Subject: Solar pool surface skimmer

Hello,

We sell care products to owners of garden pools. They are tired of netting leaves every morning, and we want to offer them a solar pool surface skimmer: a small untethered craft that roams the pool, collects what floats and lives off the sun. We expect to sell 20,000 a year.

It should cover a 10 x 5 m pool at least twice a day and turn away from the walls by itself. It should catch leaves, insects and anything else over 0.25 mm, and hold 0.5 kg of wet leaves. The owner empties it with one hand and no tools, pulling no harder than 35 N.

Our service stock is 7.4 V, so please use that. Average draw is 6 W, and it must run six hours without sun. One good summer day of eight hours, parked, should refill it.

It has to fit our carton, 560 x 480 x 175 mm inside, and weigh no more than 4.5 kg empty. People will tug it to the pool's edge by whatever they carry it by, so allow 70 N there. It lives in chlorinated or salt water under full sun, and must not mark a vinyl liner. Sealing is to IP67. If it does flood, it must not sink. Anything that turns must stop within three seconds of being lifted out. We want one start and stop button, and settings by phone.

Our maker is a plastics moulder with hand assembly. Its large press takes only moulds that open straight, without side cores, and it has no equipment for welding large shells together.

The factory cost should stay under 130 euros. Please tell us openly where you fall short.

Regards,
Product management, pool care

---

**Getting a lip under water**

The craft must take in the top layer of the water, so its intake lip has to sit 20 to 30 mm under the surface. That decides the hull. A single hull filling the carton's 560 x 480 mm would float 3.85 kg at only 14 mm of draft (3.85 L over 0.27 m²), and the lip would lie below its own bottom. I would have to carry ballast or cut a duct through the hull. Two narrow hulls sink deeper and leave the middle open.

I budget 3.5 kg and set the waterline for ten per cent more. Two hulls about 65 mm wide and 450 mm long displace 3.1 L at 57 mm of draft. A box at the stern adds 0.4 L to carry the wheel drives, the bridge between the hulls nearly 0.1 L, and the wetted tray and rotors the rest. The channel is 277 mm wide at the rim, so the mouth can be 250 mm of a 433 mm beam. With the lip at 32 mm above the keels, it lies 25 mm deep.

**Moving, steering and drawing in**

At 0.2 m/s a 0.25 m mouth sweeps 50 m² in 17 minutes of perfect lanes. Wandering will take several times that, which six hours allow. I estimate the drag at 0.3 N (0.019 m² of frontal area, coefficient 0.8).

Propellers would do it, but at this draft their shafts must run some 25 mm under water, with seals wet all day and hair winding on. Paddle wheels put the shafts at 70 mm, so the bottom of each seal's track is 9.5 mm above still water. Two wheels also steer, forward and back, with no rudder. Each is 71 mm across and 68 mm wide, has eight blades and dips 22 mm. Its share of the drag needs about 5 mN·m; the gearmotor gives 100 rated, at 220 rpm, and 290 at peak. The surplus is for churning, seal friction and leaves.

Forward motion alone would lose the catch in every turn, so a third rotor 62 mm across spans the bow and pushes the film over the lip. It turns at 73 rpm with 0.29 N·m rated. Water on a blade asks only a few mN·m; the rest clears twigs. Its peak of 0.88 N·m is 28 N at the blade's tip.

The cost aim settles how these are built. All three drives share one shaft, seal carrier, housing and motor size, and differ only in gear ratio. The bow rotor is extruded polypropylene sawn to 248 mm, with moulded end caps whose dogs fit between the blades, so it needs no long mould.

A stalled wheel puts 8.2 N on a blade (0.29 N·m over 35.5 mm). If it acts at the blade's outer end, 70 mm from the shaft's flat, that is 0.57 N·m of bending and about 45 MPa there, low for 316 stainless. Two 688 bearings per shaft see about 90 N at worst, when the bow rotor jams beside its drive. The gearmotor's tang floats in a slot and carries torque only.

**Catching and emptying**

A tray slides in the channel on two rails, with its top 2 mm under the bow rotor. It is polypropylene, moulded round polyester cloth with 200 micron openings. Sprung catches hold it home. Each tongue is 3.9 x 1.6 mm, 15 mm from root to nose, and must lift 1.8 mm: about 3 N. With noses sloped at 38 degrees, the pair lets go at about 7 N wet and 8 N dry. Left at the flange's full 2.4 mm, the tongues would take 28 N dry, since force goes with the cube.

The tray's rim is 15 mm under water, so floating leaves are penned by the hulls, the bridge and a flap at the mouth. The inflow presses the flap down. When the flow stops, a foam strip raises it to 55 degrees, with its edge 3.5 mm out of the water.

**Sun and supply**

Six watts for six hours is 36 Wh. Four 18650 cells of 3.4 Ah give 7.4 V and 6.8 Ah, or 50 Wh; two would last four hours. Cells of 2.6 Ah would hold 38.5 Wh, with little left for ageing. They lie amidships in the starboard hull, on the other side from the bow rotor's motor, to keep the craft level. One 6 W panel would only feed the motors, so two fill the deck, each 311 x 119 mm. At the charger's limit of 1.2 A the pack refills in 5.7 hours plus the tail of the charge. The panels lie on 1 mm foam tape, because the deck grows more than they do in the sun.

**Keeping the hull dry**

The maker can't weld the shells, and I want the hull to open for service. A tongue on the deck therefore enters a groove in the lower body and squeezes a 3 mm sponge cord sideways by 30 per cent, so the cord doesn't push the deck up. Fourteen screws stand outside the cord, and four hooks hold the long sides.

Both shells are ASA for the sun, with 2.5 mm walls, moulded in straight-opening tools. The tray rails would need side cores, so they are separate mouldings, solvent-welded on. The wheels' ports face the stern box 94 mm away, so a jig drills them with right-angle heads, and with them the 5 mm hole into which the bow electrode is glued. Each drive seals there with a radial O-ring and a lip seal, and all its fixing screws are driven from above, inside.

The other pieces follow their surroundings:
- TPU bumpers are moulded, and stand about 11 mm outside the deck's rim at the bow corners and 7 mm at the stern ones to spare the liner.
- Infrared sensors at the bow corners look through moulded polycarbonate pods, with pressed silicone shrouds between emitters and receivers.
- The keypad is pressed silicone too.
- The wheels are glass-filled polypropylene and the motor housings glass-filled nylon, all moulded.
- The shafts are turned and ground; the bow rotor's idler pin is cold headed.
- Acetal appears only in the deck hooks, inside the dry hull, since chlorine attacks it.

Motors with built-in drivers, panels, pack, electrodes, bearings, seals and screws are bought.

**Leads, assembly, service**

Every lead ends in a plug on the main board, which lies inside the stern box, above the waterline. Leads run along the hulls over the foam floats, and those to the deck have slack so that it can be opened before unplugging.

Rails go in first, then motor units from above and shaft cartridges from the channel, then the rotors. Floats, electrodes, battery and board follow. The deck is built aside, plugged in, lowered and screwed from below, and the bumpers and tray come last. A wheel comes off with one set screw; the bow rotor drops out once its idler block is removed.

**Against the brief**

- Size: met, 506 x 433 x 154 mm in a carton of 560 x 480 x 175 mm.
- Mass: met on estimate, 3.5 kg, or 3.85 kg with the allowance, against 4.5 kg; to be weighed.
- Pool covered twice a day, turning from walls: to be tested.
- Over 0.25 mm: the 200 micron cloth stops it, but the slits beside the catches, 1.2 mm wide, the 7 mm gap in the flange ahead of each catch, an opening of about 3 x 6 mm under the flap's hook, and the 0.5 mm of play in the tray's grooves bypass the cloth: missed. A soft lip along each flange must close the slits, gaps and grooves, and a patch of cloth the hook's opening. Still to be worked out are how the lip stays tight over a tongue that lifts 1.8 mm and under steps with 0.5 mm of play, and how the patch is held so close under the flap's turning rod. To be tested, as the lip's rubbing adds to the pull. Single pollen grains pass.
- 0.5 kg of leaves: to be tested. Drawing the tray while afloat lets floating leaves escape; the craft should be lifted out level first. Its only handle is at the bow, so that takes two hands: a grip above the centre of gravity must be added before one hand can do it all.
- Emptied without tools: met. With one hand: missed until that grip is added, then to be tested. The craft's own weight keeps it in place with about 17 N of friction (3.5 kg), and the tray lets go at about 10 N. With tongues 2.4 mm thick it would take 34 N, and the other hand would have to hold the craft. The lip, a full tray and wet paving all eat into the distance from 17 N. The catches' hold is to be tested too: with the bow tipped straight down, a full tray of 0.65 kg pulls on them with 6.4 N, close to the 7 N at which they let go wet. A bump into a wall may open them as well: at 0.2 m/s that tray carries 13 mJ, and they take up only about 8 mJ (half of 7 N x 2.3 mm). The catches must therefore change: over the same stroke they would have to let go at more than 11 N wet, nearer to the 17 N, or else get a release that the pulling hand works.
- Pull under 35 N: 8 N dry at the catches, and about 10 N with the tray rubbing under the hulls' steps as they let go; to be tested with a full tray and the lip.
- 7.4 V: met. Six hours: 8.4 h at 6 W with new, full cells, but the charger stops at 8.3 V, just short of full. To be tested, also with aged cells; 2.6 Ah cells would start at only 6.4 h. That the craft averages 6 W isn't shown; its draw has to be measured afloat.
- Refill in a day: 5.7 h plus tail at full charging current, which leaves little of the eight hours for weaker sun. Hot panels give about 10 W (15 V x 0.67 A), and 1.2 A at 8.3 V takes all of that before the charger's losses. The day's yield must be worked out, and stronger panels fitted if it falls short; to be tested with hot panels.
- 70 N tug: to be tested. The handle spans about 210 mm, so its two walls see only about 3 MPa. Its end tabs are weaker: pulled at the bar's top, 25 mm above them, each bends at about 25 MPa (35 N x 25 mm on a section of 23 x 3 mm).
- IP67: to be tested. One metre of water puts 10 kPa on a wide, nearly flat deck, and the lips of the wheels' shaft seals are only 9.5 mm above still water, so they get splashed.
- Afloat when flooded: four foam blocks of 0.29 L carry 1.17 kg, against roughly 0.9 kg of sinking weight. To be tested.
- Stop within three seconds: two electrodes under the bridge cut the motors' supply, the shorter leaving the water after 15 mm of level lift. Raised bow first by the handle, it leaves later than the bow rotor does, which would go on turning near the fingers. A third electrode therefore sits beside that rotor, in the starboard hull's wall and 16 mm ahead of the shaft, and also cuts the supply when it leaves the water. Its lower edge is 45 mm above the keels and the lowest blade tip 44 mm, so it comes out 1 mm before the tip in a level lift, and 4 mm before it with the bow raised 10 degrees. Raised port side first, it leaves later than the rotor's port end does, by 22 mm of lift at 5 degrees of heel; if the bare blades can then turn for over three seconds, the port hull needs such an electrode too. Raised stern first, the wheels leave before any electrode, by about 9 mm of lift at 10 degrees, so the same goes for an electrode beside each wheel. To be tested, also heeled, in waves and with a wet film on the hull.
- One button: met, with a latched switch at the stern. Phone settings: to be tested; the main board has Bluetooth, but the app is still to be written.
- Chlorine, salt and sun: materials chosen for them; life to be tested.
- Liner: to be tested. Against a flat wall only the bumpers touch: they reach 2.8 mm ahead of the hard handle and 3 mm behind the deck's hard stern edge. Bumpers that only followed the deck's rim at 5 mm would let the handle touch first, and the stern edge together with them.
- Cost: not costed. Parts, moulds and assembly must be priced at 20,000 a year, against the 130 euros, before release. Common drives, the sawn rotor and large moulds without side cores serve it.

**Not ready for the pool yet**

The soft lips, the patch of cloth, the grip and the changed catches asked for above are not yet in the model that follows, and they hold up its release because the brief's 0.25 mm, emptying with one hand and a tray that stays home in a bump need them. The stop on lifting must pass its test first as well, because fingers are at risk.

design.py (build123d, millimetres) builds the pieces and their assembly, and ends with product, the parts list, where each made piece names the folder of its shop programs. Part 1 of 3:

FILE: design.py
"""Solar pool surface skimmer: two hulls under a deck, two stern wheels, an intake paddle and a debris tray. x forward, y to port, keels at z = 0."""

import functools
import math

from build123d import *


# ---------------------------------------------------------------- shells
WALL = 2.5
RIM = 94  # height of the joint between deck and lower body
FLANGE = 4
DRAFT, LEAST_DRAFT = 0.6, 0.52  # degrees, on ribs and bosses
# The deck's tongue enters a groove, in which the sponge cord lies inboard of it: the cord is squeezed sideways, by 30 %, and doesn't lift the deck
CORD_D, GLAND, GROOVE_D = 3, 2.1, 2.5
TONGUE, TONGUE_PLAY, TONGUE_LEAD = 1.8, 0.1, 0.8
LIP, KERB_T, KERB_H = 1.2, 1.15, 2.5  # the groove's outer lip; its inner wall, which stands above the rim
BOSS_D, PILOT, CLEAR = 6.4, 2.3, 3.3  # for 2.9 mm thread-forming screws
SMALL_BOSS_D, SMALL_PILOT, SMALL_CLEAR = 5, 1.75, 2.7  # for 2.2 mm ones

# Outlines are corners (x, y, radius) or (x, y, z, radius) of the port half.
DECK_RIM = [(251, 0, RIM, 1200), (236, 211, RIM, 50), (30, 213.5, RIM, 3000), (-95, 211.5, RIM, 3000), (-241, 208.5, RIM, 56), (-250, 72, RIM, 20), (-245, 52, RIM, 20)]
DECK_SKIRT = [(249.5, 0, 113, 1200), (234.5, 201, 114, 46), (30, 202, 121, 2000), (-95, 199, 127, 600), (-220, 192, 133, 46), (-229, 72, 129, 20), (-226, 52, 129, 20)]
DECK_SHOULDER = [(192, 0, 131.5, 1200), (188, 160, 132.5, 28), (30, 170, 141, 2000), (-95, 176, 146, 400), (-211, 186, 138, 40), (-220, 72, 136, 20), (-218, 52, 136, 20)]
DECK_RIDGE = [(185, 0, 132.5, 1200), (182, 151, 134, 19), (30, 153.5, 147.5, 1200), (-95, 152, 152, 600), (-162.5, 150, 154, 19), (-164.5, 72, 154, 600), (-164.8, 52, 154, 600)]
RECESS = [(182, 0, 1200), (179.5, 148, 16), (30, 150.5, 3000), (-95, 149, 3000), (-159.5, 147.5, 16), (-161.5, 72, 600), (-161.8, 52, 600)]
TOP_Z, TOP_SLOPE = 144, 3.6  # the panels' plane falls toward the bow
SURROUND_T, SURROUND_GAP = 3.5, 0.5
PANEL_L, PANEL_W, PANEL_T, PANEL_X, PANEL_Y = 311, 119, 2.5, 11, 77.5
CELL_ROWS, CELL_COLUMNS, CELL_BORDER = 18, 3, 4
TAPE_T = SURROUND_T - PANEL_T  # foam tape, which takes up the deck's growth in the sun
JUNCTION_X, JUNCTION_L, JUNCTION_W, JUNCTION_H = -122, 12, 16, 6
SLOT_X, SLOT_L, SLOT_W, SLOT_DEPTH, COLLAR_T = 46, 174, 24, 12, 2
NIB = [(188.5, 22, 0), (182.5, 22, 0), (180, 11, 7), (141, 6, 3)]  # the deck's tongue in the front of the surround
VENT_X, VENT_HOLE = -106, 7
NOTCH = [(262, 116, 0), (202, 78, 20)]  # hand room behind the handle
NOTCH_DRAFT = 2
WELL_X, WELL_L, WELL_W, WELL_Z = -190, 22, 42, 141  # the control panel's well at the stern
BUTTON_D, LAMP_D, LAMP_Y = 13, 4, 11.5
BUTTON_BOARD_Z, BUTTON_BOARD_T, BUTTON_SCREW_Y = 133, 2, 24  # top of that board
SWITCH_H, PLUNGER_GAP, KEYPAD_BEAD = 5, 0.5, 0.9

HULL_Y, HULL_DRAFT = 138.4, 2  # the channel's wall at the rim
HULL_PLAN = [(201, HULL_Y, 11), (220, 151, 11), (220, 205.5, 44), (30, 208.5, 3000), (-95, 206, 3000), (-234, 201.5, 53), (-234, HULL_Y, 9)]
FOREFOOT_X, FOREFOOT_R, BILGE_R = 163, 62, 6
BLISTER = [(-196, 110, 0), (-191, 41.5, 14), (146, 41, 34), (169, 110, 0)]  # raised field on each side, as x and z
BLISTER_H, BLISTER_BLEND = 1, 9
DIMPLES = [((-191, 171), 4, 0.5), ((131, 171), 8, 0.2)]  # in each keel: place, diameter, depth
BRIDGE_FRONT, BRIDGE_REAR, BRIDGE_Z = -91, -146, 46
SCOOP, SCOOP_Z, SCOOP_SLOPE = [(-109, 46, 14), (-109, 134, 14), (-200, 134, 0), (-200, 46, 0)], 60, 40  # leads the water up to each wheel
BOX_REAR, BOX_FRONT, BOX_Y, BOX_Z, BOX_R = -219, -112, 45.5, 10, 14  # its depth carries the weight of the wheel drives
BOX_FLANGE = [(-150, 48.5, 0), (-228, 48.5, 5)]
SEAL_INSET, SEAL_OUT, SEAL_Y = 2.8, 1.9, 132.1  # the tongue's line: inside the deck's rim, outside the lower body's walls, along the tray
SEAL_BOW = [(BRIDGE_FRONT + SEAL_OUT, SEAL_Y, 6), (140, SEAL_Y, 6), (144.5, HULL_Y - SEAL_OUT, 6), (205, HULL_Y - SEAL_OUT, 15), (237.4, 152, 6)]
SEAL_STERN = [(-241.8, 153.5, 5.5), (-235.8, 148.5, 4), (-235.8, HULL_Y - SEAL_OUT, 8), (BRIDGE_REAR - SEAL_OUT, HULL_Y - SEAL_OUT, 8),
              (BRIDGE_REAR - SEAL_OUT, BOX_Y + SEAL_OUT, 8), (BOX_REAR - SEAL_OUT, BOX_Y + SEAL_OUT, BOX_R + SEAL_OUT)]
EARS = [(235.5, 143), (85, 125.5), (-15, 125.5), (-157.5, 124.5), (-157.5, 56.5), (-223.5, 42.5), (-239.8, 140.5)]
EAR_R, EAR_ROOTS = 5, [(232.5, 149.7), (85, SEAL_Y), (-15, SEAL_Y), (-150.2, 134.2), (-150.2, 49.7), (-218.7, 39.6), (-235, 141.5)]
RIB_ENDS = [*EAR_ROOTS[:3], (BRIDGE_REAR - SEAL_OUT, EARS[3][1]), *EAR_ROOTS[4:]]  # where the deck's bosses are tied to its sealing wall
PILOT_DEPTHS, TALL_EARS = [16, 20, 20, 20, 20, 26, 6.2], EARS[1:5]  # the tall bosses are cored from under the panels as well
GUARD_X, GUARD_Y, GUARD_Z = 198, 134.6, 56  # rib ahead of each end of the intake paddle
BULKHEADS, BULKHEAD_Z = (-85, 85), 70
# Over each bulkhead a hook on the deck keeps the tongue in its groove, and carries no standing load; sections as distance from the hull's wall and height over the rim
HOOK_W, HOOK_SEAT, HOOK_FOOT, HOOK_SCREW, HOOK_PEG = 14, 12, 3.6, 11.5, 19.5
HOOK = [(4.15, HOOK_SEAT, 0.5), (23, HOOK_SEAT, 0.5), (23, HOOK_SEAT - HOOK_FOOT, 0.5), (7.15, HOOK_SEAT - HOOK_FOOT, 1.2), (7.15, -18, 1), (5.2, -18, 0.5), (2.55, -13.4, 0), (2.55, -12.55, 0), (2.95, -12.55, 0), (4.15, -11.9, 0)]
KEEPER = [(0, BULKHEAD_Z - RIM), (0, -4), (1.4, -4), (3.6, -11.3), (3.6, -11.95), (2.7, -12.4), (1.9, -12.4), (1.9, BULKHEAD_Z - RIM)]
CLIP_Y, CLIP_W, CLIP_H = 152, 3.7, 7  # a notch in each rib holds the pod's lead
PROBE_X, PROBE_D, PROBE_PIN = -100, 7, 4  # water probe: a thermistor and two electrodes
SLEEVE_D, SLEEVE_L = 1.6, 15  # one electrode is bare only below a PTFE sleeve, so that no film or hanging drop joins the two out of the water
ELECTRODE_X, ELECTRODE_Z, ELECTRODE_D, ELECTRODE_IN = 186, 47.5, 5, 6  # a third one beside the intake paddle, above its lowest tip: raised bow first, it leaves the water before the paddle

# The tray's flanges ride on a rail on each hull, under a step in its wall; both flare toward the bow.
RAIL_REAR, RAIL_FRONT, RAIL_Y, RAIL_Z = -94, 140, 134.6, 39.5
RAIL_GAP, RAIL_BACK, RAIL_STOP_Y = 2.9, 139.6, 128  # the groove's height and back, and the rear stop
RAIL_W, RAIL_T, RAIL_LEG, RAIL_LEG_T = 6, 2.4, 13, 1.8
RAIL_NOSE, RAIL_DROP, GUIDE_FLARE, GUIDE_RISE = 15, 9, 22, 6  # length and height of the lower and the upper lead-in
CATCH_X, CATCH_GAP = 131, 6
BAFFLE_T, BAFFLE_GAP = 1.6, 0.2  # shuts the way between the tray's rear edge and the bridge, so that the water leaves by the mesh

HANDLE_X, HANDLE_R, HANDLE_WALL = 250, 950, 2.2
HANDLE_SECTION = [(0, RIM, 0), (-1, 113, 4), (-10, 120, 8), (-23.5, 121, 4), (-25, RIM, 0)]
HANDLE_RIB_PITCH, HANDLE_RIB = 37, 1.2
TAB_AT, TAB_TURN, TAB_L, TAB_W, TAB_T = (227.5, 104.5), 32.4, 23, 19, 3
TAB_SCREWS = [(-3.9, 2.5), (3.9, 2.5)]
TAB_FRAME = 1.3  # a rib of the deck round each tab

POD_CENTRE, POD_TURN, POD_SPAN = (194.5, 159.5), 45, 104
POD_Z, POD_TOP, POD_IN, POD_OUT, POD_WALL = 107, 120, 31.5, 43.2, 1.5
POD_SECTION = [(POD_IN, POD_Z, 0), (POD_OUT, POD_Z, 0), (POD_OUT - 0.9, 114, 2), (POD_IN + 4, POD_TOP, 2), (POD_IN + 0.3, POD_TOP, 0)]
POD_BROW = [(POD_IN + 0.8, 7, 0), (POD_OUT + 2, 12, 0)]  # the raised block between its two windows
POD_CHEEK_TURN, POD_EYE_R, POD_EYE_D = 42, 37.5, 6
POD_WINDOW_R, POD_KERB_H = 40.4, 1.5  # the deck's opening under the pod, and a kerb that stands inside the pod's wall
EMITTER_TURN, RECEIVER_TURN, RECEIVER_R, RECEIVER_W = 9, 25, 35.8, 7
SHROUD_TURN, SHROUD_BAY, SHROUD_TOP, SHROUD_ROOF, SHROUD_WALL, SHROUD_SQUEEZE = 35, 15, 116, 114.9, 0.9, 0.2
SENSOR_BOARD = [(4, 17, 2), (27, 24, 2), (33.5, 24, 2), (40.6, 10.5, 20)]
SENSOR_Z, SENSOR_T, SENSOR_HOLES = 103.3, 1, [(17, 13), (17, -13)]

BUMPER_Z, BUMPER_PARTING, BUMPER_SHOULDER, BUMPER_TOP = 84, 86.5, 93, 95
# The bumpers reach beyond the handle and the deck's stern edge, so that only they meet a flat wall
BOW_BUMPER = [(253, 157, 3), (249, 216, 55), (185, 216.7, 3), (185, 190, 0), (212, 157, 0)]
STERN_BUMPER = [(-176, 214.8, 3), (-248.7, 213.4, 62), (-253, 150, 3), (-228, 150, 0), (-176, 200, 0)]
BUMPER_STEP, BOW_STEPS = 1.8, [(175, 194, 190, 225), (205, 255, 150, 163)]  # the bow bumpers are shallower at both ends
BUMPER_SCREW, BUMPER_SEAT = (229.4, 169.5), 87.5
BUMPER_BOSS_H, BUMPER_PILOT_H = 6, 4  # over the rim: that screw's blind boss stays clear of the sensor board's clipped leads above it
BOW_PEGS, STERN_PEGS = [(224, 187), (203, 203.5)], [(-205, 202), (-228, 186), (-239.5, 161)]
PEG_D, PEG_L = 2.4, 5

# ---------------------------------------------------------------- rotors and drives
BLADES = 8
WHEEL_X, WHEEL_Z, WHEEL_D, WHEEL_W, WHEEL_END = -196.5, 70, 71, 68, 129.3
WHEEL_HUB_D, WHEEL_HUB_L, WHEEL_EYE_D, WHEEL_BLADE = 12, 32, 33, 3.5
WHEEL_COLLAR, WHEEL_SET_Z, WHEEL_NUT_R = 2, 3.6, 8.3
NUT_AF, NUT_H = 5.5, 4  # ISO 10511 M3
PADDLE_X, PADDLE_Z, PADDLE_D, PADDLE_L, PADDLE_END = 170, 75, 62, 248, 124
PADDLE_BLADE, PADDLE_TUBE, PADDLE_BORE = 2.2, 16, 12
DRUM_D, DRUM_T, DOG_WALL = 44, 2.2, 1.5
DRIVE_DOG, IDLER_DOG, IDLER_SPIGOT, IDLER_HUB = 4, 3, 6, 2.7
PIN_D, PIN_L, PIN_POINT, PIN_HEAD_D, PIN_HEAD_T = 5, 16.5, 0.5, 8, 1.5
BLOCK_Y, BLOCK_SCREW, BLOCK_EAR_T, BLOCK_IN = 133.8, 7.5, 3, 5.4  # the idler pin's split bearing
END_PLAY, BLOCK_SHIFT = 1, 1.8  # the block is set to this play with a feeler, and its slots let it move so far each way

# A drive's own frame: z along the shaft into the hull, y up, 0 on the seat in the channel.
SEAT_Y, SEAT_T, SEAT_W, SEAT_H = 138.2, 3.9, 40, 29  # a pad on each face of the wall
CARRIER_D, CARRIER_T, CARRIER_NOSE_D, CARRIER_EAR_D, CARRIER_SCREW = 26, 2.2, 19, 6.5, 14.5
SEAL_CAP_T = 1.6
SPIGOT_D, SPIGOT_PLAY = 21, 0.15
PORT_D, GLAND_D, RING_DEPTH, PORT_LEAD, DRILL_POINT = 21.25, 23.25, 2, 0.5, 118  # the stepped bore in the wall
RING_CORD = 1.5  # O-ring 21 x 1.5 between spigot and gland, squeezed radially by 25 %
SEAL_BORE, SEAL_D, SEAL_W, SEAL_Z = 7, 14, 4, -4.6  # lip seal 7 x 14 x 4
BEARING_BORE, BEARING_D, BEARING_W, BEARING_Z, BEARING_GAP = 8, 16, 5, 0.5, 4  # two 688
CRUSH_RIBS, CRUSH_W, CRUSH_H, CRUSH_GRIP = 6, 1.2, 0.3, 0.06  # ribs without draft take up the moulding's scatter round both bearings
SHAFT_D, SHAFT_FLAT, SHAFT_TIP, SHAFT_FLAT_L = 6, 4.5, -17.7, 10.8  # the wheel's seat, which passes the seal's lips without touching
SHAFT_COLLAR_D, SHAFT_FORK_D, SHAFT_END, TRACK_Z, TRACK_END, TRACK_LEAD = 10, 7.8, 18.8, -5.2, -0.3, 1.4
TANG, TANG_PLAY, TANG_L = 3, 0.2, 4  # the gearmotor's tang floats in a slot of the shaft, and takes torque only
PLATE_Z, HOUSING_WALL, HOUSING_TOP, HOUSING_HALF = 18.2, 2, 45.4, 17
FINGER_Z, FINGER_W, FINGER_T = 4.3, 9, 2  # four of them centre the housing on the spigot
LOCK_CLEAR = 3  # a screw of the housing reaches through this hole in the spigot, and pins the cartridge
FOOT_X, FOOT_Z, FOOT_T, FOOT_END = 19, 13, 2.6, 23.2  # the housing's two screws
HOUSING_ROOM = [(-15.4, -HOUSING_HALF, 4), (69, -HOUSING_HALF, 4), (69, HOUSING_HALF, 4), (-15.4, HOUSING_HALF, 4)]
CAP_SCREWS = [(26, 21.5), (26, -21.5)]
LEAD_NOTCH = 3.4  # grips the motor's lead
# Worm gearmotor with a 2430 brushless motor: box 46 x 32, M3 holes on 33 x 18, 6 mm shaft ending in a tang
GEARBOX_L, GEARBOX_W, GEARBOX_T, GEARBOX_NOSE, GEARBOX_FOOT, GEARBOX_BOSS = 46, 32, 21.5, 15, 2, 10
GEARBOX_HOLES = [(x, y) for x in (-9, 24) for y in (-9, 9)]
CAN_D, CAN_L, CAN_Y, MOTOR_SHAFT_D, MOTOR_SOCKET = 24.4, 31, 3.5, 6, 3

# ---------------------------------------------------------------- tray, drawn as it lies at home
TRAY_OUT = 185
TRAY_Z, TRAY_TOP, TRAY_FLOOR, TRAY_WALL = 14, 41.9, 3, 2.4
TRAY_REAR, TRAY_HEEL, TRAY_FRONT, LIP_Z = RAIL_REAR, -63, 166, 32
TRAY_NOSE = [(146, TRAY_Z, 28), (165, 27, 7)]
TRAY_DRAFT, TRAY_Y, TRAY_FLANGE_Y = 4, 133.8, 139
TRAY_LEAD = (16, 5)  # the flange's rear corners taper
TRAY_SLOPE = 48
LATTICE_X, LATTICE_PITCH, LATTICE_ROWS, LATTICE_STEP, RHOMB_W, BAR = -56.5, 31, 6, 42.2, 14.2, 3.3
LONG_RIB_Y, LONG_RIB = 64.5, 2.6
WINDOW_X, WINDOWS_Y = (-83, -66), ((2.2, 62.3), (66.7, 119))
GRIP_X, GRIP_L, GRIP_W, GRIP_TOP = 148, 18, 90, 29
REAR_RIB_H = 4  # the long ribs run on up the rear wall
MESH_T, MESH_LAP = 0.2, 4  # the lap allows for the mould's shrinkage scale
MESH_ROOM = 0.225  # the mesh's thickness with its play in the mould
TONGUE_ROOT, TONGUE_END, TONGUE_GAP, TONGUE_T, CATCH_H = 116, 135, 7, 1.6, 1.8  # the tongues are thinner than the flange, so that one hand can draw the tray
CATCH_SLOPE, CATCH_Y, CATCH_PAD = 38, 137.6, 0.35  # both slopes of the nose, and its outer end; a pad behind it keeps the tray down
FLAP_X, FLAP_Z, FLAP_L, FLAP_T, FLAP_PIN, FLAP_Y, FLAP_END = 159, 31, 36, 1.5, 3, 130, 132.9
FLAP_UP, FLAP_CHEEK, FLAP_CHEEK_T, FLAP_STOP_W = 55, 10, 2.4, 3.8  # raised, it stands just behind the paddle's tips with its edge out of the water
FLAP_HOOK_W, FLAP_HOOK_T, FLAP_PLAY, FLAP_GAP = 6, 2, 0.25, 7.5  # a hook over the middle of its rod, and the gap for it in the blade
STRIP_X, STRIP_L, STRIP_W, STRIP_T, STRIP_R, STRIP_GRIP = -29.5, 240, 8, 3, 1, 0.3  # the foam strip under its edge

# ---------------------------------------------------------------- inside the lower body
BOARD_T = 1.6
MAIN_X, MAIN_Z, MAIN_L, MAIN_W = -159, 64, 104, 74
MAIN_HOLES = [(x, y) for x in (-47, 47) for y in (-28, 28)]
MAIN_SOCKETS = {"intake": (33, 31), "port wheel": (15, 31), "port pod": (-2, 31), "port panel": (-18, 31), "probe": (46, 14), "button": (-12, 6),
                "battery": (44, -8), "bow electrode": (33, -31), "starboard wheel": (15, -31), "starboard pod": (-2, -31), "starboard panel": (-18, -31)}
SENSOR_SOCKET_X, BUTTON_SOCKET_X = 9, 19
# Four 18650 cells, two by two, lie amidships in the starboard hull, where they balance the intake drive and the robot floats level.
PACK_X, PACK_Y, PACK_L, PACK_W = -38, -173.5, 68, 37
PAD_T, PAD_FITTED, PAD_L, PAD_W, PAD_R = 2, 1.5, 60, 18, 3
STRAP_HOLES, STRAP_W, STRAP_T = [(-38.5, 0), (38.5, 0)], 22, 2.5
FLOAT_L, FLOAT_W, FLOAT_H, FLOAT_Y = 76, 50, 74, 172
FLOATS = [(-44, FLOAT_Y), (44, FLOAT_Y), (44, -FLOAT_Y), (126, -FLOAT_Y)]  # they keep a flooded robot afloat
DESICCANT_AT = (-132, -95)

# ---------------------------------------------------------------- places worked out from the sizes
rise = lambda degrees: math.tan(math.radians(degrees))
TOP = Plane(origin=(0, 0, TOP_Z)).rotated((0, TOP_SLOPE, 0))
BED = TOP.offset(-SURROUND_T)  # the floor of the deck's recess
bed_z = lambda x: BED.origin.Z - (x - BED.origin.X) * rise(TOP_SLOPE)
wall_y = lambda z: HULL_Y + (RIM - z) * rise(HULL_DRAFT)  # the channel's wall
TAB = Location((*TAB_AT, RIM), TAB_TURN)
POD = Location((*POD_CENTRE, 0), POD_TURN)
IDLER = Pos(PADDLE_X, -BLOCK_Y, PADDLE_Z)
IDLER_WAIST = (IDLER_HUB - IDLER_SPIGOT) / 2  # the narrowest place of the bush's bore
TRAY_FLANGE_Z = TRAY_TOP - TRAY_WALL
TRAY_BACK = Plane(origin=(TRAY_HEEL, 0, TRAY_Z)).rotated((0, TRAY_SLOPE, 0))  # the outside of the sloping rear wall
MESH_Z = (TRAY_FLOOR - MESH_T) / 2
LATTICE_L, LATTICE_Y = LATTICE_ROWS * LATTICE_PITCH, 3 * LATTICE_STEP
FLOOR_MESH, FLOOR_MESH_SIZE = Pos(LATTICE_X + LATTICE_L / 2, 0, TRAY_Z + MESH_Z), (LATTICE_L + MESH_LAP, 2 * (LATTICE_Y + MESH_LAP))
REAR_MESH, REAR_MESH_SIZE = TRAY_BACK.location * Pos(-18.8, 0, MESH_Z), (30, 2 * (WINDOWS_Y[1][1] + MESH_LAP))
MOTOR_Z = PLATE_Z + HOUSING_WALL
BEARINGS_Z = (BEARING_Z, BEARING_Z + BEARING_W + BEARING_GAP)
SPIGOT_L, LOCK_Z = BEARINGS_Z[1] + BEARING_W, BEARINGS_Z[1] - BEARING_GAP / 2
LOCK_Y = HOUSING_HALF + HOUSING_WALL - 0.2  # under the head of the screw that pins the cartridge
CARRIER_EARS = [(-CARRIER_SCREW, 0), (CARRIER_SCREW, 0)]
GROOVE_OUT, GROOVE_IN = TONGUE / 2 + TONGUE_PLAY, TONGUE / 2 + GLAND  # from the tongue's line
SHROUD_SILL, SHROUD_BACK = POD_Z + POD_KERB_H + 0.2, POD_IN + POD_WALL + 0.5
PACK = Pos(PACK_X, PACK_Y)
PACK_Z = WALL + PAD_FITTED
STRAP_Z = PACK_Z + PACK_W + PAD_FITTED
UP = (Align.CENTER, Align.CENTER, Align.MIN)
DOWN = (Align.CENTER, Align.CENTER, Align.MAX)


# ---------------------------------------------------------------- outlines and drafted bodies
def both(half):
    """The port half of an outline, or of a list of places, and its mirror image."""
    return [*half, *((c[0], -c[1], *c[2:]) for c in reversed(half) if c[1])]


def around(corners):
    """Each corner with the one before and the one after it."""
    return zip([corners[-1], *corners], corners, [*corners[1:], corners[0]])


def level(corners, z):
    return [(c[0], c[1], z, c[-1]) for c in corners]


def inset(corners, by, drop=0):
    """An outline moved inward in plan, its radii following, and lowered by drop."""
    hand = math.copysign(1, sum(b[0] * c[1] - c[0] * b[1] for _, b, c in around(corners)))
    moved = []
    for a, b, c in around(corners):
        u, v = Vector(b[0] - a[0], b[1] - a[1]).normalized(), Vector(c[0] - b[0], c[1] - b[1]).normalized()
        shift = Vector(0, 0, hand).cross(u + v) * by / (1 + u.dot(v))
        radius = b[-1] and max(b[-1] - by * math.copysign(1, hand * u.cross(v).Z), 0.3)
        moved.append((b[0] + shift.X, b[1] + shift.Y, *(z - drop for z in b[2:-1]), radius))
    return moved


def ring(corners):
    """A closed wire of lines and tangent arcs."""
    turns = []
    for a, b, c in around(corners):
        here = Vector(*b[:-1])
        back, on = (Vector(*a[:-1]) - here).normalized(), (Vector(*c[:-1]) - here).normalized()
        run = b[-1] / math.tan(math.acos(max(back.dot(on), -1)) / 2)
        turns.append((here + back * run, -back, here + on * run))
    edges = []
    for _, (start, way, end), (following, _, _) in around(turns):
        if start != end:
            edges.append(Edge.make_tangent_arc(start, way, end))
        edges.append(Edge.make_line(end, following))
    return Wire(edges)


def face(corners, plane=Plane.XY):
    return plane * Face(ring(corners))


def lofted(*outlines):
    return Solid.make_loft([ring(o) for o in outlines], ruled=True)


def drafted(plan, z0, z1, degrees=DRAFT, grown=0):
    """The plan at z0, grown all round, and narrowing toward z1 by the draft; a negative draft widens it."""
    prism = Solid.extrude(Face(ring(level(inset(plan, -grown), z0))), (0, 0, z1 - z0))
    return prism.draft(prism.faces().filter_by(Axis.Z, reverse=True), Plane((0, 0, z0), z_dir=(0, 0, z1 - z0)), degrees) if degrees else prism


def oblong(x0, x1, y0, y1, radius=0):
    return [(x0, y0, radius), (x1, y0, radius), (x1, y1, radius), (x0, y1, radius)]


def post(at, d, z0, z1, degrees=-DRAFT):
    """A round boss or hole, d across at z0 and widening toward z1."""
    return Solid.make_cone(d / 2, d / 2 - abs(z1 - z0) * rise(degrees), abs(z1 - z0), Plane((at[0], at[1], z0), z_dir=(0, 0, z1 - z0)))


def pilot(at, z0, z1, d=PILOT):
    """A cored hole for a thread-forming screw, with its lead-in at z0."""
    way = Plane((at[0], at[1], z0), z_dir=(0, 0, z1 - z0))
    return post(at, d + 0.1, z0, z1, DRAFT) + Solid.make_cone(d / 2 + 0.45, d / 2, 0.45, way)


def toward(at, root):
    """A frame at one place whose x runs to the other, and the distance between them."""
    way = Vector(root) - Vector(at)
    return Plane(at, x_dir=way, z_dir=(0, 0, 1)).location, way.length


def across(profile, y0, y1):
    """A side view (x, z, radius) drawn out from y0 to y1."""
    return Solid.extrude(Face(ring([(x, y0, z, r) for x, z, r in profile])), (0, y1 - y0, 0))


def pair(shape):
    return [shape, shape.mirror(Plane.XZ)]


POD_WEDGE = both([(0, 0, 0), (40, 40 * rise(POD_SPAN / 2), 0), (80, 0, 0)])
SEAL_LINE = both([*SEAL_BOW, *((x, y, r) for x, y, _, r in inset(both(DECK_RIM), SEAL_INSET)[1:5]), *SEAL_STERN])


def seal_band(outside, inside, z0, z1, degrees=0):
    """A wall or groove from so far outside the tongue's line to so far inside it, widening toward z1."""
    return drafted(SEAL_LINE, z0, z1, -degrees, outside) - drafted(SEAL_LINE, z0, z1, degrees, -inside)


# ---------------------------------------------------------------- lower body
def hull_sides(under):
    return drafted(HULL_PLAN, RIM, -1, HULL_DRAFT, -under)


def hull(under):
    """The port hull as a solid, so far under its skin."""
    bow = FOREFOOT_X + FOREFOOT_R - under
    with BuildPart() as part:
        add(hull_sides(under))
        add(across([(-260, under, 0), (bow, under, FOREFOOT_R - under), (bow, TOP_Z, 0), (-260, TOP_Z, 0)], 0, 250), mode=Mode.INTERSECT)
        keel, forefoot = faces().filter_by(lambda f: f.normal_at().Z < -0.3)
        fillet(set(keel.edges()) ^ set(forefoot.edges()), BILGE_R - under)
    return part.part


def blister():
    """The raised field on the port hull's side, blended into it."""
    field = hull_sides(-BLISTER_H) & across(BLISTER, HULL_Y + 40, 230)
    on_skin = lambda e: HULL_Y + 55 < e.center().Y and e.center().Z < RIM - 0.1
    sides = across(BLISTER, HULL_Y + 40, 230).shell()
    return field.fillet(BLISTER_BLEND, [e for e in field.edges() if on_skin(e) and sides.distance_to(e @ 0.5) < 0.01])


def guide_body(under):
    """The step in the channel's wall whose underside keeps the tray down."""
    z, flare = RAIL_Z + RAIL_GAP + under, RAIL_FRONT - GUIDE_FLARE
    underside = [(RAIL_REAR - 20, z, 0), (flare, z, 0), (flare + 2 * GUIDE_FLARE, z + 2 * GUIDE_RISE, 0)]
    top = [(flare + 2 * GUIDE_FLARE, RIM, 0), (RAIL_REAR - 20, RIM, 0)]
    return drafted(oblong(RAIL_REAR - 6, RAIL_FRONT, RAIL_Y, HULL_Y + 12), RAIL_Z, RIM, -DRAFT, -under) & across(underside + top, 120, 160)


@functools.cache
def tub(under=0):
    """Hulls, bridge and stern box as one solid, so far under their skin."""
    with BuildPart() as part:
        add(across(inset([(BRIDGE_FRONT, RIM + under, 0), (BRIDGE_FRONT - 1.5, BRIDGE_Z, 4), (BRIDGE_REAR + 4, BRIDGE_Z, 0), (BRIDGE_REAR, RIM + under, 0)], under), -HULL_Y - 8, HULL_Y + 8))
        add(pair(drafted(SCOOP, BRIDGE_Z - 1 + under, SCOOP_Z + under, SCOOP_SLOPE, 1 + under * rise(45 - SCOOP_SLOPE / 2))), mode=Mode.SUBTRACT)
        box = drafted(oblong(BOX_REAR, BOX_FRONT, -BOX_Y, BOX_Y, BOX_R), RIM, BOX_Z + under, 3, -under)
        add(box.fillet(5 - under, box.edges().group_by(Axis.Z)[0]))
        add(pair(hull(under)))
        add(pair(guide_body(under)))
    return part.part


def drive_places():
    """Shaft centres on the channel's walls (x, side, z): the two wheels and the intake drive."""
    return [(WHEEL_X, 1, WHEEL_Z), (WHEEL_X, -1, WHEEL_Z), (PADDLE_X, 1, PADDLE_Z)]


def drive_frames():
    return [Plane((x, side * SEAT_Y, z), x_dir=(-side, 0, 0), z_dir=(0, side, 0)).location for x, side, z in drive_places()]


def drive_port():
    """The O-ring's gland with its lead-in, and the spigot's bore. Box and hulls stand in a side core's way out, so it is drilled with a right-angle head."""
    gland, bore = GLAND_D / 2, PORT_D / 2
    step = RING_DEPTH + (gland - bore) / rise(DRILL_POINT / 2)
    with BuildPart() as part:
        with BuildSketch(Plane.XZ):
            Polygon((0, 0), (gland + PORT_LEAD, 0), (gland, PORT_LEAD), (gland, RING_DEPTH), (bore, step), (bore, SEAT_T + 1), (0, SEAT_T + 1), align=None)
        revolve(axis=Axis.Z)
    return part.part


def rail_place(side):
    """A frame on the channel's wall at the height of the rail's top, with z out of the wall."""
    return Plane((0, side * wall_y(RAIL_Z), RAIL_Z), x_dir=(1, 0, 0), z_dir=(0, -side, -rise(HULL_DRAFT))).location


def electrode_place():
    """A frame on the starboard hull's wall beside the intake paddle, with z out of the wall."""
    return Plane((ELECTRODE_X, -wall_y(ELECTRODE_Z), ELECTRODE_Z), x_dir=(1, 0, 0), z_dir=(0, 1, -rise(HULL_DRAFT))).location


def hook_places():
    """Frames on the inside of the hulls' outer walls, at the rim and over the bulkheads, with x inboard."""
    wall = ring(inset(HULL_PLAN, WALL))
    for x in BULKHEADS:
        outside = Vector(x, max(c[1] for c in HULL_PLAN) + 5)
        on = wall.closest_points(outside)[0]
        for side in (1, -1):
            yield Plane((on.X, side * on.Y, RIM), x_dir=(on.X - outside.X, side * (on.Y - outside.Y), 0), z_dir=(0, 0, 1)).location


def pin_trough(d, length):
    return Solid.make_cylinder(d / 2, length, Plane((0, -length / 2, 0), z_dir=(0, 1, 0)))


def idler_seat():
    """The upper half of the idler pin's bearing, with two blind bosses for the block; origin on the pin."""
    r, top = BOSS_D / 2 - 0.2, RIM - FLANGE + 1 - PADDLE_Z
    with BuildPart() as part:
        add([drafted([(x - r, BLOCK_Y - HULL_Y - 1.5, 0), (x + r, BLOCK_Y - HULL_Y - 1.5, 0), (x + r, r, 2.5), (x - r, r, 2.5)], 0, top, -DRAFT) for x in (-BLOCK_SCREW, BLOCK_SCREW)])
        add(drafted(oblong(-BLOCK_SCREW, BLOCK_SCREW, 0.3, r - 0.1), 0, top, -DRAFT))
        add([pin_trough(PIN_D + 0.8, 4 * r), pilot((-BLOCK_SCREW, 0), 0, 12.5), pilot((BLOCK_SCREW, 0), 0, 12.5)], mode=Mode.SUBTRACT)
    return part.part


@functools.cache
def lower_body_moulding():
    low = RIM - FLANGE
    with BuildPart() as part:
        add(tub())
        add(pair(blister()))
        # flange with its ears
        with BuildSketch(Plane.XY.offset(low)):
            add(face(inset(SEAL_LINE, -GROOVE_OUT - LIP)))
            add(face(both(BOX_FLANGE)))
            for ear, root in zip(both(EARS), both(EAR_ROOTS)):
                SlotCenterPoint((Vector(ear) + Vector(root)) / 2, ear, 2 * EAR_R)
            with Locations(*both(EARS)):
                Circle(CLEAR / 2, mode=Mode.SUBTRACT)
        extrude(amount=FLANGE)
        add(tub(WALL), mode=Mode.SUBTRACT)
        add(seal_band(0.5 - GROOVE_IN, GROOVE_IN + KERB_T, RIM, RIM + KERB_H))
        # pads for the drives on both faces of the wall, and two posts for each motor
        for x, side, z in drive_places():
            outer = SEAT_Y - (low + 1 - z - CARRIER_D / 2) * rise(DRAFT)  # the top of the carrier's flange stops on it
            add(drafted(oblong(x - SEAT_W / 2, x + SEAT_W / 2, side * outer, side * (HULL_Y + 2)), low + 1, z - SEAT_H / 2))
            add(drafted(oblong(x - SEAT_H / 2, x + SEAT_H / 2, side * (HULL_Y + 2), side * (SEAT_Y + SEAT_T)), z + SEAT_H / 2, z - SEAT_H, -DRAFT))
            for dx in (-FOOT_X, FOOT_X):
                at, top = (x + dx, side * (SEAT_Y + FOOT_Z)), z - FOOT_T / 2
                tie = drafted(oblong(at[0] - 0.5, at[0] + 0.5, side * HULL_Y, at[1]), top - 1, 0, -LEAST_DRAFT)
                add((post(at, BOSS_D - 0.6, top, 0, -LEAST_DRAFT) + tie) & tub(WALL / 2))
                add(pilot(at, top, top - 26), mode=Mode.SUBTRACT)
        add(idler_seat().moved(IDLER))
        guard = lofted(level(oblong(GUARD_X - 0.8, GUARD_X + 0.8, HULL_Y - 1, HULL_Y + 1.5), GUARD_Z), level(oblong(GUARD_X - 1.2, GUARD_X + 1.2, GUARD_Y, HULL_Y + 1), low + 1))
        add(pair(guard))
        # the back of the tray's groove, whose lower edge locates the rail; rear stop; baffle
        back = [(RAIL_REAR - 3, RAIL_STOP_Y, 0), (RAIL_REAR, RAIL_STOP_Y, 0), (RAIL_REAR, RAIL_BACK, 0), (RAIL_FRONT - GUIDE_FLARE, RAIL_BACK, 0), (RAIL_FRONT - 1, HULL_Y + 2.2, 0), (RAIL_REAR - 3, HULL_Y + 2.2, 0)]
        add(pair(drafted(back, RAIL_Z, RAIL_Z + RAIL_GAP + GUIDE_RISE + 0.5, -LEAST_DRAFT) - tub(WALL - 0.5)))
        add(drafted(oblong(RAIL_REAR - BAFFLE_GAP - BAFFLE_T, RAIL_REAR - BAFFLE_GAP, -RAIL_Y - 1, RAIL_Y + 1), BRIDGE_Z + 1.5, RAIL_Z))
        # bulkheads either side of the floats
        for x in BULKHEADS:
            add(pair(drafted(oblong(x - 0.55, x + 0.55, 130, 220), BULKHEAD_Z, 0, -LEAST_DRAFT) & (hull(WALL / 2) + guide_body(WALL / 2))))
        # bosses for the main board and the battery's strap, ribs round the battery, a collar for the probe
        posts = [((MAIN_X + x, y), MAIN_Z, BRIDGE_Z if x > 0 else BOX_Z) for x, y in MAIN_HOLES] + [(at, STRAP_Z, 0) for at in placed(PACK, STRAP_HOLES)]
        for at, top, skin in posts:
            add(post(at, BOSS_D - 0.6, top, skin + 1, -LEAST_DRAFT) & tub(WALL / 2))
            add(pilot(at, top, max(skin + WALL, top - 26)), mode=Mode.SUBTRACT)
        add(post((PROBE_X, 0), PROBE_D + 3.4, BRIDGE_Z + 8, BRIDGE_Z + 2) - post((PROBE_X, 0), PROBE_D - 2, BRIDGE_Z + WALL, BRIDGE_Z + 9))
        add([rib.moved(PACK) for rib in pair(drafted(oblong(-PAD_L / 2, PAD_L / 2, PACK_W / 2 + 0.4, PACK_W / 2 + 1.9), 16, 1, -DRAFT))])
        # the bumpers' pegs and screw bosses
        add([post(at, PEG_D, low - PEG_L, low + 0.5) for at in both(BOW_PEGS + STERN_PEGS)])
        add([post(at, BOSS_D, RIM + BUMPER_BOSS_H, RIM - 1) for at in both([BUMPER_SCREW])])
        add([pilot(at, low, RIM + BUMPER_PILOT_H) for at in both([BUMPER_SCREW])], mode=Mode.SUBTRACT)
        add([post(at, d, depth, -0.5, -45) for place, d, depth in DIMPLES for at in both([place])], mode=Mode.SUBTRACT)
        add(seal_band(GROOVE_OUT, GROOVE_IN, RIM - GROOVE_D, RIM + 10), mode=Mode.SUBTRACT)
    return part.part


def make_lower_body():
    with BuildPart() as part:
        add(lower_body_moulding())
        add([drive_port().moved(frame) for frame in drive_frames()], mode=Mode.SUBTRACT)
        add(Solid.make_cylinder(ELECTRODE_D / 2, WALL + 2, Plane((0, 0, -WALL - 1))).moved(electrode_place()), mode=Mode.SUBTRACT)
        with Locations((PROBE_X, 0, BRIDGE_Z - 1)):  # drilled where the sprue was
            Cylinder(PROBE_D / 2, 13, align=UP, mode=Mode.SUBTRACT)
    return part.part


@functools.cache
def make_port_rail():  # z = 0 on the hull's wall, to which it is solvent-welded; y = 0 under the tray's flange
    nose = RAIL_FRONT + RAIL_NOSE
    top = [(RAIL_REAR, 0, 0), (RAIL_FRONT, 0, 6), (nose, -RAIL_DROP, 1), (nose, -RAIL_LEG, 1)]
    hollow = [(nose - RAIL_T, -RAIL_LEG - 1, 0), (nose - RAIL_T, -RAIL_DROP - RAIL_T / 2, 1), (RAIL_FRONT - RAIL_T / 3, -RAIL_T, 4), (RAIL_REAR - 1, -RAIL_T, 0), (RAIL_REAR - 1, -RAIL_LEG - 1, 0)]
    with BuildPart() as part:
        add(drafted([*top, (RAIL_REAR, -RAIL_LEG, 1)], 0, RAIL_W, DRAFT))
        add(drafted(hollow, RAIL_LEG_T, RAIL_W + 1, -DRAFT), mode=Mode.SUBTRACT)
        add(drafted(oblong(CATCH_X - CATCH_GAP / 2, CATCH_X + CATCH_GAP / 2, -RAIL_T - 1, 1), RAIL_LEG_T, RAIL_W + 1, -DRAFT), mode=Mode.SUBTRACT)
        add(across([(RAIL_FRONT, RAIL_W, 0), (nose + 1, RAIL_W - 2, 0), (nose + 1, RAIL_W + 1, 0), (RAIL_FRONT, RAIL_W + 1, 0)], -RAIL_LEG - 1, 1), mode=Mode.SUBTRACT)
    return part.part


def make_starboard_rail():
    return mirrored(make_port_rail())


def make_hull_gasket():
    path = ring(inset(SEAL_LINE, GROOVE_IN - GLAND / 2))
    with BuildPart() as part:
        with BuildSketch(Plane(path @ 0, z_dir=path % 0)) as section:
            Circle(CORD_D / 2)
        sweep(section.sketch, path)
    return part.part


def make_hook():  # its barb lets go when the deck is prised up for service
    with BuildPart() as part:
        add([drafted(HOOK, 0, side * HOOK_W / 2) for side in (1, -1)])
        with BuildSketch(Plane.XZ):
            with Locations((HOOK_SCREW, HOOK_W / 2), (HOOK_PEG, HOOK_W / 2)):
                SlotCenterToCenter(HOOK_W, CLEAR, rotation=90)
        extrude(amount=-HOOK_SEAT - 1, mode=Mode.SUBTRACT)
    return part.part


def make_keeper():  # z = 0 on the hull's wall, to which it is solvent-welded
    with BuildPart() as part:
        with BuildSketch(Plane.YZ):
            add(face([(height, out, 0) for out, height in KEEPER]))
        extrude(amount=HOOK_W / 2, both=True)
    return part.part


# ---------------------------------------------------------------- deck
def pod_sector(z0, z1, degrees, grown):
    """The corner of the deck that a pod takes, in the pod's own frame."""
    return drafted(POD_WEDGE, z0, z1, degrees, grown) - post((0, 0), 2 * (POD_IN - grown), z0, z1, -degrees)


@functools.cache
def deck_body(under=0):
    """The deck as a solid, so far under its skin."""
    recess = [(x, y, bed_z(x), r) for x, y, r in inset(both(RECESS), -under)]
    with BuildPart() as part:
        add(lofted(inset(both(DECK_RIM), 1.05 * under), inset(both(DECK_SKIRT), 0.85 * under, 0.65 * under), inset(both(DECK_SHOULDER), 0.4 * under, under),
                   inset(both(DECK_RIDGE), -under, under), inset(recess, 0, under)))
        add(BED * drafted(both(NIB), -under - 1, SURROUND_T - 0.2 - under, 2, -under))
        add(drafted(both(NOTCH), RIM - 1, TOP_Z, -NOTCH_DRAFT, under), mode=Mode.SUBTRACT)
        add(pair(pod_sector(POD_Z - under, TOP_Z - 14, -1, under + 0.2).moved(POD)), mode=Mode.SUBTRACT)
        add(drafted(oblong(WELL_X - WELL_L / 2, WELL_X + WELL_L / 2, -WELL_W / 2, WELL_W / 2, 8), WELL_Z - under, TOP_Z + 14, -5, under), mode=Mode.SUBTRACT)
    return part.part


def tab_pocket():
    return drafted(oblong(-TAB_L / 2, TAB_L / 2, -TAB_W / 2 - 2, TAB_W / 2), TAB_T, -1, -2, 0.2).moved(TAB)


def tab_frame():
    """Two ribs that close the corner round a tab of the handle, from the deck's rim to the wall of its notch."""
    x, y, top = -TAB_L / 2 - 0.6, TAB_W / 2 + 0.6, TOP_Z - RIM
    corner = [(x, -TAB_W / 2 - 2, 0), (x, y, 0), (TAB_L + 6, y, 0), (TAB_L + 6, y + TAB_FRAME, 0), (x - TAB_FRAME, y + TAB_FRAME, 0), (x - TAB_FRAME, -TAB_W / 2 - 2, 0)]
    return drafted(corner, 0.5, top, -LEAST_DRAFT).moved(TAB)


def placed(location, places):
    return [tuple((location * Pos(*at)).position)[:2] for at in places]


def hook_rib(outer_y):
    """A cross rib from the skirt to the sealing wall, with a hook's boss and peg and a notch for a lead."""
    top, clip = TOP_Z + 14 - RIM, outer_y - CLIP_Y
    with BuildPart() as part:
        add(drafted(oblong(-8, outer_y - SEAL_Y, -0.6, 0.6), HOOK_SEAT, top, -LEAST_DRAFT))
        add([post((HOOK_SCREW, 0), BOSS_D - 0.6, HOOK_SEAT, top), post((HOOK_PEG, 0), 4.4, HOOK_SEAT, top), post((HOOK_PEG, 0), CLEAR - 0.2, HOOK_SEAT, HOOK_SEAT - 3, 2)])
        add(pilot((HOOK_SCREW, 0), HOOK_SEAT, HOOK_SEAT + 13), mode=Mode.SUBTRACT)
        add(drafted(oblong(clip - CLIP_W / 2, clip + CLIP_W / 2, -3, 3), HOOK_SEAT, HOOK_SEAT + CLIP_H, 1), mode=Mode.SUBTRACT)
    return part.part


def tongue():
    """The sealing wall below the rim; its lead-in wedges the cord aside."""
    tip = RIM - GROOVE_D + 0.2
    lead_in = lofted(level(inset(SEAL_LINE, TONGUE / 2 + 0.1), tip + TONGUE_LEAD + 0.1), level(inset(SEAL_LINE, TONGUE / 2 - TONGUE_LEAD), tip))
    return seal_band(TONGUE / 2, TONGUE / 2, RIM, tip) - lead_in


def pod_kerb():
    """Locates the pod's outer wall, and laps its glue line from inside."""
    z0, z1 = POD_Z - 0.5, POD_Z + POD_KERB_H
    arc = post((0, 0), 2 * (POD_OUT - POD_WALL - 0.1), z0, z1, 7) - post((0, 0), 2 * POD_WINDOW_R - 1, z0, z1)
    return arc & drafted(POD_WEDGE, z0, z1, 2, -POD_WALL - 0.4)


@functools.cache
def deck_moulding():
    tabs = both(placed(TAB, TAB_SCREWS))
    small = [(at, SENSOR_Z) for at in both(placed(POD, SENSOR_HOLES))] + [(at, BUTTON_BOARD_Z) for at in both([(WELL_X, BUTTON_SCREW_Y)])]
    top, r = TOP_Z + 14, BOSS_D / 2 - 0.3
    with BuildPart() as room:  # what the sealing wall and the bosses leave free
        add(deck_body(WALL))
        add(seal_band(TONGUE / 2, TONGUE / 2, RIM, top, LEAST_DRAFT), mode=Mode.SUBTRACT)
        for ear, root in zip(both(EARS), both(RIB_ENDS)):
            place, reach = toward(ear, root)
            half = 0.6 if reach > r + 4 else r - 0.2  # a boss close to the wall is joined to it in full
            boss, rib = post((0, 0), 2 * r, RIM, top, -LEAST_DRAFT), drafted(oblong(0, reach, -half, half), RIM + 0.5, top, -LEAST_DRAFT)
            add([boss.moved(place), rib.moved(place)], mode=Mode.SUBTRACT)
        (x0, y), (x1, _) = TAB_SCREWS
        add(pair(drafted(oblong(x0 - r, x1 + r, y - r, y + r, r - 0.2), TAB_T, top - RIM, -LEAST_DRAFT).moved(TAB)), mode=Mode.SUBTRACT)
        add(pair(tab_frame()), mode=Mode.SUBTRACT)
        add([post(at, SMALL_BOSS_D, foot, top) for at, foot in small], mode=Mode.SUBTRACT)
        add([hook_rib(abs(place.position.Y)).moved(place) for place in hook_places()], mode=Mode.SUBTRACT)
    with BuildPart() as part:
        add(deck_body())
        add(room.part, mode=Mode.SUBTRACT)
        add(pair(tab_pocket()), mode=Mode.SUBTRACT)
        for ear, depth in zip(EARS, PILOT_DEPTHS):
            add([pilot(at, RIM, RIM + depth) for at in both([ear])], mode=Mode.SUBTRACT)
            if ear in TALL_EARS:
                add([post(at, 3.2, RIM + depth + 2, top) for at in both([ear])], mode=Mode.SUBTRACT)
        add([pilot(at, RIM + TAB_T, RIM + TAB_T + 18) for at in tabs], mode=Mode.SUBTRACT)
        add([pilot(at, foot, foot + (8.5 if foot == BUTTON_BOARD_Z else 14), SMALL_PILOT) for at, foot in small], mode=Mode.SUBTRACT)
        add(tongue())
        add(pair(pod_kerb().moved(POD)))
        add(deck_windows(), mode=Mode.SUBTRACT)
        with BuildSketch(BED):  # air way from the vent to the slot
            with Locations((VENT_X, 0)):
                Rectangle(SLOT_X - SLOT_L / 2 - VENT_X, 3, align=(Align.MIN, Align.CENTER))
        extrude(amount=-0.6, mode=Mode.SUBTRACT)
    return part.part


def deck_windows():
    """Openings for the slot's collar, the panels' junctions, the sensors and the keypad."""
    with BuildPart() as part:
        with BuildSketch(Plane.XY.offset(RIM + 30)):
            with Locations((SLOT_X - 0.5, 0)):
                SlotOverall(SLOT_L + 2 * COLLAR_T + 1.4, SLOT_W + 2 * COLLAR_T + 0.8)
            with Locations(*both([(JUNCTION_X - 0.3, PANEL_Y)])):
                RectangleRounded(JUNCTION_L + 1.6, JUNCTION_W + 1, 2)
        extrude(amount=30)
        add(pair((pod_sector(POD_Z - WALL - 0.5, POD_Z + 2, 0.5, -POD_WALL - 0.3) & post((0, 0), 2 * POD_WINDOW_R, POD_Z - WALL - 1, POD_Z + 3, DRAFT)).moved(POD)))
        with Locations((WELL_X, 0, WELL_Z - WALL - 0.5)):
            Cylinder(BUTTON_D / 2 + 0.5, WALL + 1, align=UP)
            with Locations(*both([(0, LAMP_Y)])):
                Cylinder(LAMP_D / 2 + 0.1, WALL + 1, align=UP)
    return part.part


def make_deck():
    with BuildPart() as part:
        add(deck_moulding())
        with Locations((VENT_X, 0, bed_z(VENT_X))):
            Cylinder(VENT_HOLE / 2, 10, mode=Mode.SUBTRACT)
    return part.part

def make_surround():
    with BuildPart() as part:
        add(drafted(both(RECESS), 0, SURROUND_T, 1, -SURROUND_GAP))
        add(drafted(both(NIB), -1, SURROUND_T + 1, -1, 0.3), mode=Mode.SUBTRACT)
        add([drafted(oblong(PANEL_X - PANEL_L / 2, PANEL_X + PANEL_L / 2, y - PANEL_W / 2, y + PANEL_W / 2, 2), -1, SURROUND_T + 1, -1, 0.4) for y in (-PANEL_Y, PANEL_Y)], mode=Mode.SUBTRACT)
        with BuildSketch():
            with Locations((SLOT_X, 0)):
                SlotOverall(SLOT_L + 2 * COLLAR_T, SLOT_W + 2 * COLLAR_T)
        extrude(amount=SURROUND_T - SLOT_DEPTH, taper=1)
        with BuildSketch(Plane.XY.offset(SURROUND_T)):
            with Locations((SLOT_X, 0)):
                SlotOverall(SLOT_L, SLOT_W)
        extrude(amount=-SLOT_DEPTH - 1, taper=1, mode=Mode.SUBTRACT)
        fillet(edges(Select.LAST).group_by(Axis.Z)[-1], 1.5)
    return part.part


def make_solar_panel():
    pitch_x, pitch_y = (PANEL_L - 2 * CELL_BORDER) / CELL_ROWS, (PANEL_W - 2 * CELL_BORDER) / CELL_COLUMNS
    with BuildPart() as part:
        with BuildSketch():
            RectangleRounded(PANEL_L, PANEL_W, 2)
        extrude(amount=PANEL_T - 0.2)
        with Locations((0, 0, PANEL_T - 0.2)), GridLocations(pitch_x, pitch_y, CELL_ROWS, CELL_COLUMNS):
            Box(pitch_x - 1, pitch_y - 2, 0.2, align=UP)
        with BuildSketch():  # potted junction
            with Locations((JUNCTION_X - PANEL_X, 0)):
                RectangleRounded(JUNCTION_L, JUNCTION_W, 2)
        extrude(amount=-JUNCTION_H)
    return part.part


TAPE = oblong(1 - PANEL_L / 2, PANEL_L / 2 - 1, 1 - PANEL_W / 2, PANEL_W / 2 - 1, 2)
TAPE_WINDOW = inset(oblong(JUNCTION_X - PANEL_X - JUNCTION_L / 2, JUNCTION_X - PANEL_X + JUNCTION_L / 2, -JUNCTION_W / 2, JUNCTION_W / 2, 2), -1)


def make_panel_tape():
    with BuildPart() as part:
        with BuildSketch():
            add(face(TAPE))
            add(face(TAPE_WINDOW), mode=Mode.SUBTRACT)
        extrude(amount=TAPE_T)
    return part.part


def handle_bar(under=0):
    """The bowed bar between the walls of the deck's notch, so far under its skin."""
    section = [(HANDLE_X + x, 0, max(z, RIM) if z > RIM + WALL else RIM, r) for x, z, r in inset(HANDLE_SECTION, under)]
    pivot = Axis((HANDLE_X - HANDLE_R, 0, 0), (0, 0, 1))
    bar = Solid.revolve(Face(ring(section)).rotate(pivot, -8), 16, pivot)
    return bar & drafted(both(NOTCH), RIM, TOP_Z, DRAFT, -0.3 - under)


def make_handle():
    with BuildPart() as room:
        add(handle_bar(HANDLE_WALL))
        for k in range(-2, 3):
            y = k * HANDLE_RIB_PITCH
            add(drafted(oblong(200, 260, y - HANDLE_RIB / 2, y + HANDLE_RIB / 2), RIM + 1, TOP_Z, -DRAFT), mode=Mode.SUBTRACT)
        middle = HANDLE_R + HANDLE_SECTION[-1][0] / 2
        centre = (HANDLE_X - HANDLE_R, 0)
        add(post(centre, 2 * middle + HANDLE_RIB, RIM + 1.5, TOP_Z) - post(centre, 2 * middle - HANDLE_RIB, RIM + 1.5, TOP_Z, DRAFT), mode=Mode.SUBTRACT)
    with BuildPart() as part:
        add(handle_bar())
        add(pair(drafted(oblong(-TAB_L / 2, TAB_L / 2, -TAB_W / 2, TAB_W / 2, 1), 0, TAB_T, 2).moved(TAB)))
        add(room.part, mode=Mode.SUBTRACT)
        with Locations(*((x, y, RIM) for x, y in both(placed(TAB, TAB_SCREWS)))):
            Cylinder(CLEAR / 2, TAB_T, align=UP, mode=Mode.SUBTRACT)
    return part.part


def pod_body(under=0, brow=True):
    with BuildPart() as part:
        with BuildSketch(Plane.XZ):
            add(face([(r, z if z > POD_Z + WALL else POD_Z, radius) for r, z, radius in inset(POD_SECTION, under)]))
        revolve(axis=Axis.Z)
        add(drafted(POD_WEDGE, POD_Z, POD_TOP + 2, 2, -under), mode=Mode.INTERSECT)
        if brow:
            add(drafted(both(POD_BROW), POD_Z, POD_TOP + 0.8 - under, 1.5, -under) & post((0, 0), 2 * (POD_OUT - 0.1 - under), POD_Z, POD_TOP + 2, 6))
    return part.part


def make_pod():
    with BuildPart() as part:
        add(pod_body())
        with PolarLocations(0, 2, -POD_CHEEK_TURN, 4 * POD_CHEEK_TURN):  # a cheek beyond each window
            add(drafted(oblong(POD_IN + 2, POD_OUT - 0.9, -1.7, 1.7, 0.8), POD_Z + 5, POD_TOP - 1.5, 4))
        add(pod_body(POD_WALL), mode=Mode.SUBTRACT)
        with Locations((POD_EYE_R, 0, POD_TOP + 0.8)):
            Cone(POD_EYE_D / 2 - 0.4, POD_EYE_D / 2, 0.4, align=DOWN, mode=Mode.SUBTRACT)
    return part.part


def receiver_pockets():
    pocket = drafted(oblong(SHROUD_BACK + SHROUD_WALL, POD_WINDOW_R - SHROUD_WALL - 0.2, -RECEIVER_W / 2, RECEIVER_W / 2, 0.4), SHROUD_ROOF, POD_Z - 6, -LEAST_DRAFT)
    return pair(pocket.rotate(Axis.Z, RECEIVER_TURN))


def make_shroud():  # black rubber, pressed against the pod's wall and the board: each receiver sees only through a window of its own
    wedge = lambda turn, z0, z1, degrees=DRAFT: drafted(both([(0, 0, 0), (60, 60 * rise(turn), 0)]), z0, z1, degrees)
    annulus = lambda r0, r1, z0, z1, degrees=DRAFT: post((0, 0), 2 * r1, z0, z1, degrees) - post((0, 0), 2 * r0, z0, z1, -degrees)
    with BuildPart() as part:
        add(pod_body(POD_WALL - SHROUD_SQUEEZE, brow=False) & wedge(SHROUD_TURN, SHROUD_SILL, SHROUD_TOP))
        add(annulus(SHROUD_BACK, POD_WINDOW_R - 0.2, SHROUD_SILL, SENSOR_Z - SHROUD_SQUEEZE) & wedge(SHROUD_TURN, SHROUD_SILL, POD_Z - 6))
        for z in (POD_Z - 6, POD_TOP):  # the bay of the emitters and the lamp
            add(annulus(SHROUD_BACK + SHROUD_WALL, 60, SHROUD_SILL, z, -DRAFT) & wedge(SHROUD_BAY, SHROUD_SILL, z, -DRAFT), mode=Mode.SUBTRACT)
        add(receiver_pockets(), mode=Mode.SUBTRACT)
        window = drafted(oblong(RECEIVER_R, 60, 0.5 - RECEIVER_W / 2, RECEIVER_W / 2 - 0.5), SHROUD_SILL + SHROUD_WALL, SHROUD_ROOF, -DRAFT)
        add(pair(window.rotate(Axis.Z, RECEIVER_TURN)), mode=Mode.SUBTRACT)
    return part.part


def mirrored(piece):
    with BuildPart() as part:
        add(piece)
        mirror(about=Plane.XZ, mode=Mode.REPLACE)
    return part.part


def bumper(plan, pegs, screws=(), steps=()):
    low = RIM - FLANGE
    with BuildPart() as part:
        add(lofted(level(inset(plan, 1.5), BUMPER_Z), level(plan, BUMPER_PARTING), level(inset(plan, 0.3), BUMPER_SHOULDER), level(inset(plan, 1.3), BUMPER_TOP)))
        for step in steps:
            add(drafted(oblong(*step), BUMPER_Z + BUMPER_STEP, BUMPER_Z - 1, -30), mode=Mode.SUBTRACT)
        add(drafted([(x, y, r) for x, y, _, r in both(DECK_RIM)], low, BUMPER_TOP + 1, -1, 0.2), mode=Mode.SUBTRACT)
        add(drafted(HULL_PLAN, BUMPER_Z - 1, RIM, -1, BLISTER_H), mode=Mode.SUBTRACT)
        add([post(at, PEG_D + 0.1, BUMPER_Z - 0.5, low + 1) for at in pegs], mode=Mode.SUBTRACT)
        for at in screws:
            add([post(at, CLEAR, BUMPER_Z, low + 1), post(at, 6.4, BUMPER_SEAT, BUMPER_Z - 1, -2)], mode=Mode.SUBTRACT)
    return part.part


@functools.cache
def make_port_bow_bumper():
    return bumper(BOW_BUMPER, BOW_PEGS, [BUMPER_SCREW], BOW_STEPS)


def make_starboard_bow_bumper():
    return mirrored(make_port_bow_bumper())


@functools.cache
def make_port_stern_bumper():
    return bumper(STERN_BUMPER, STERN_PEGS)


def make_starboard_stern_bumper():
    return mirrored(make_port_stern_bumper())
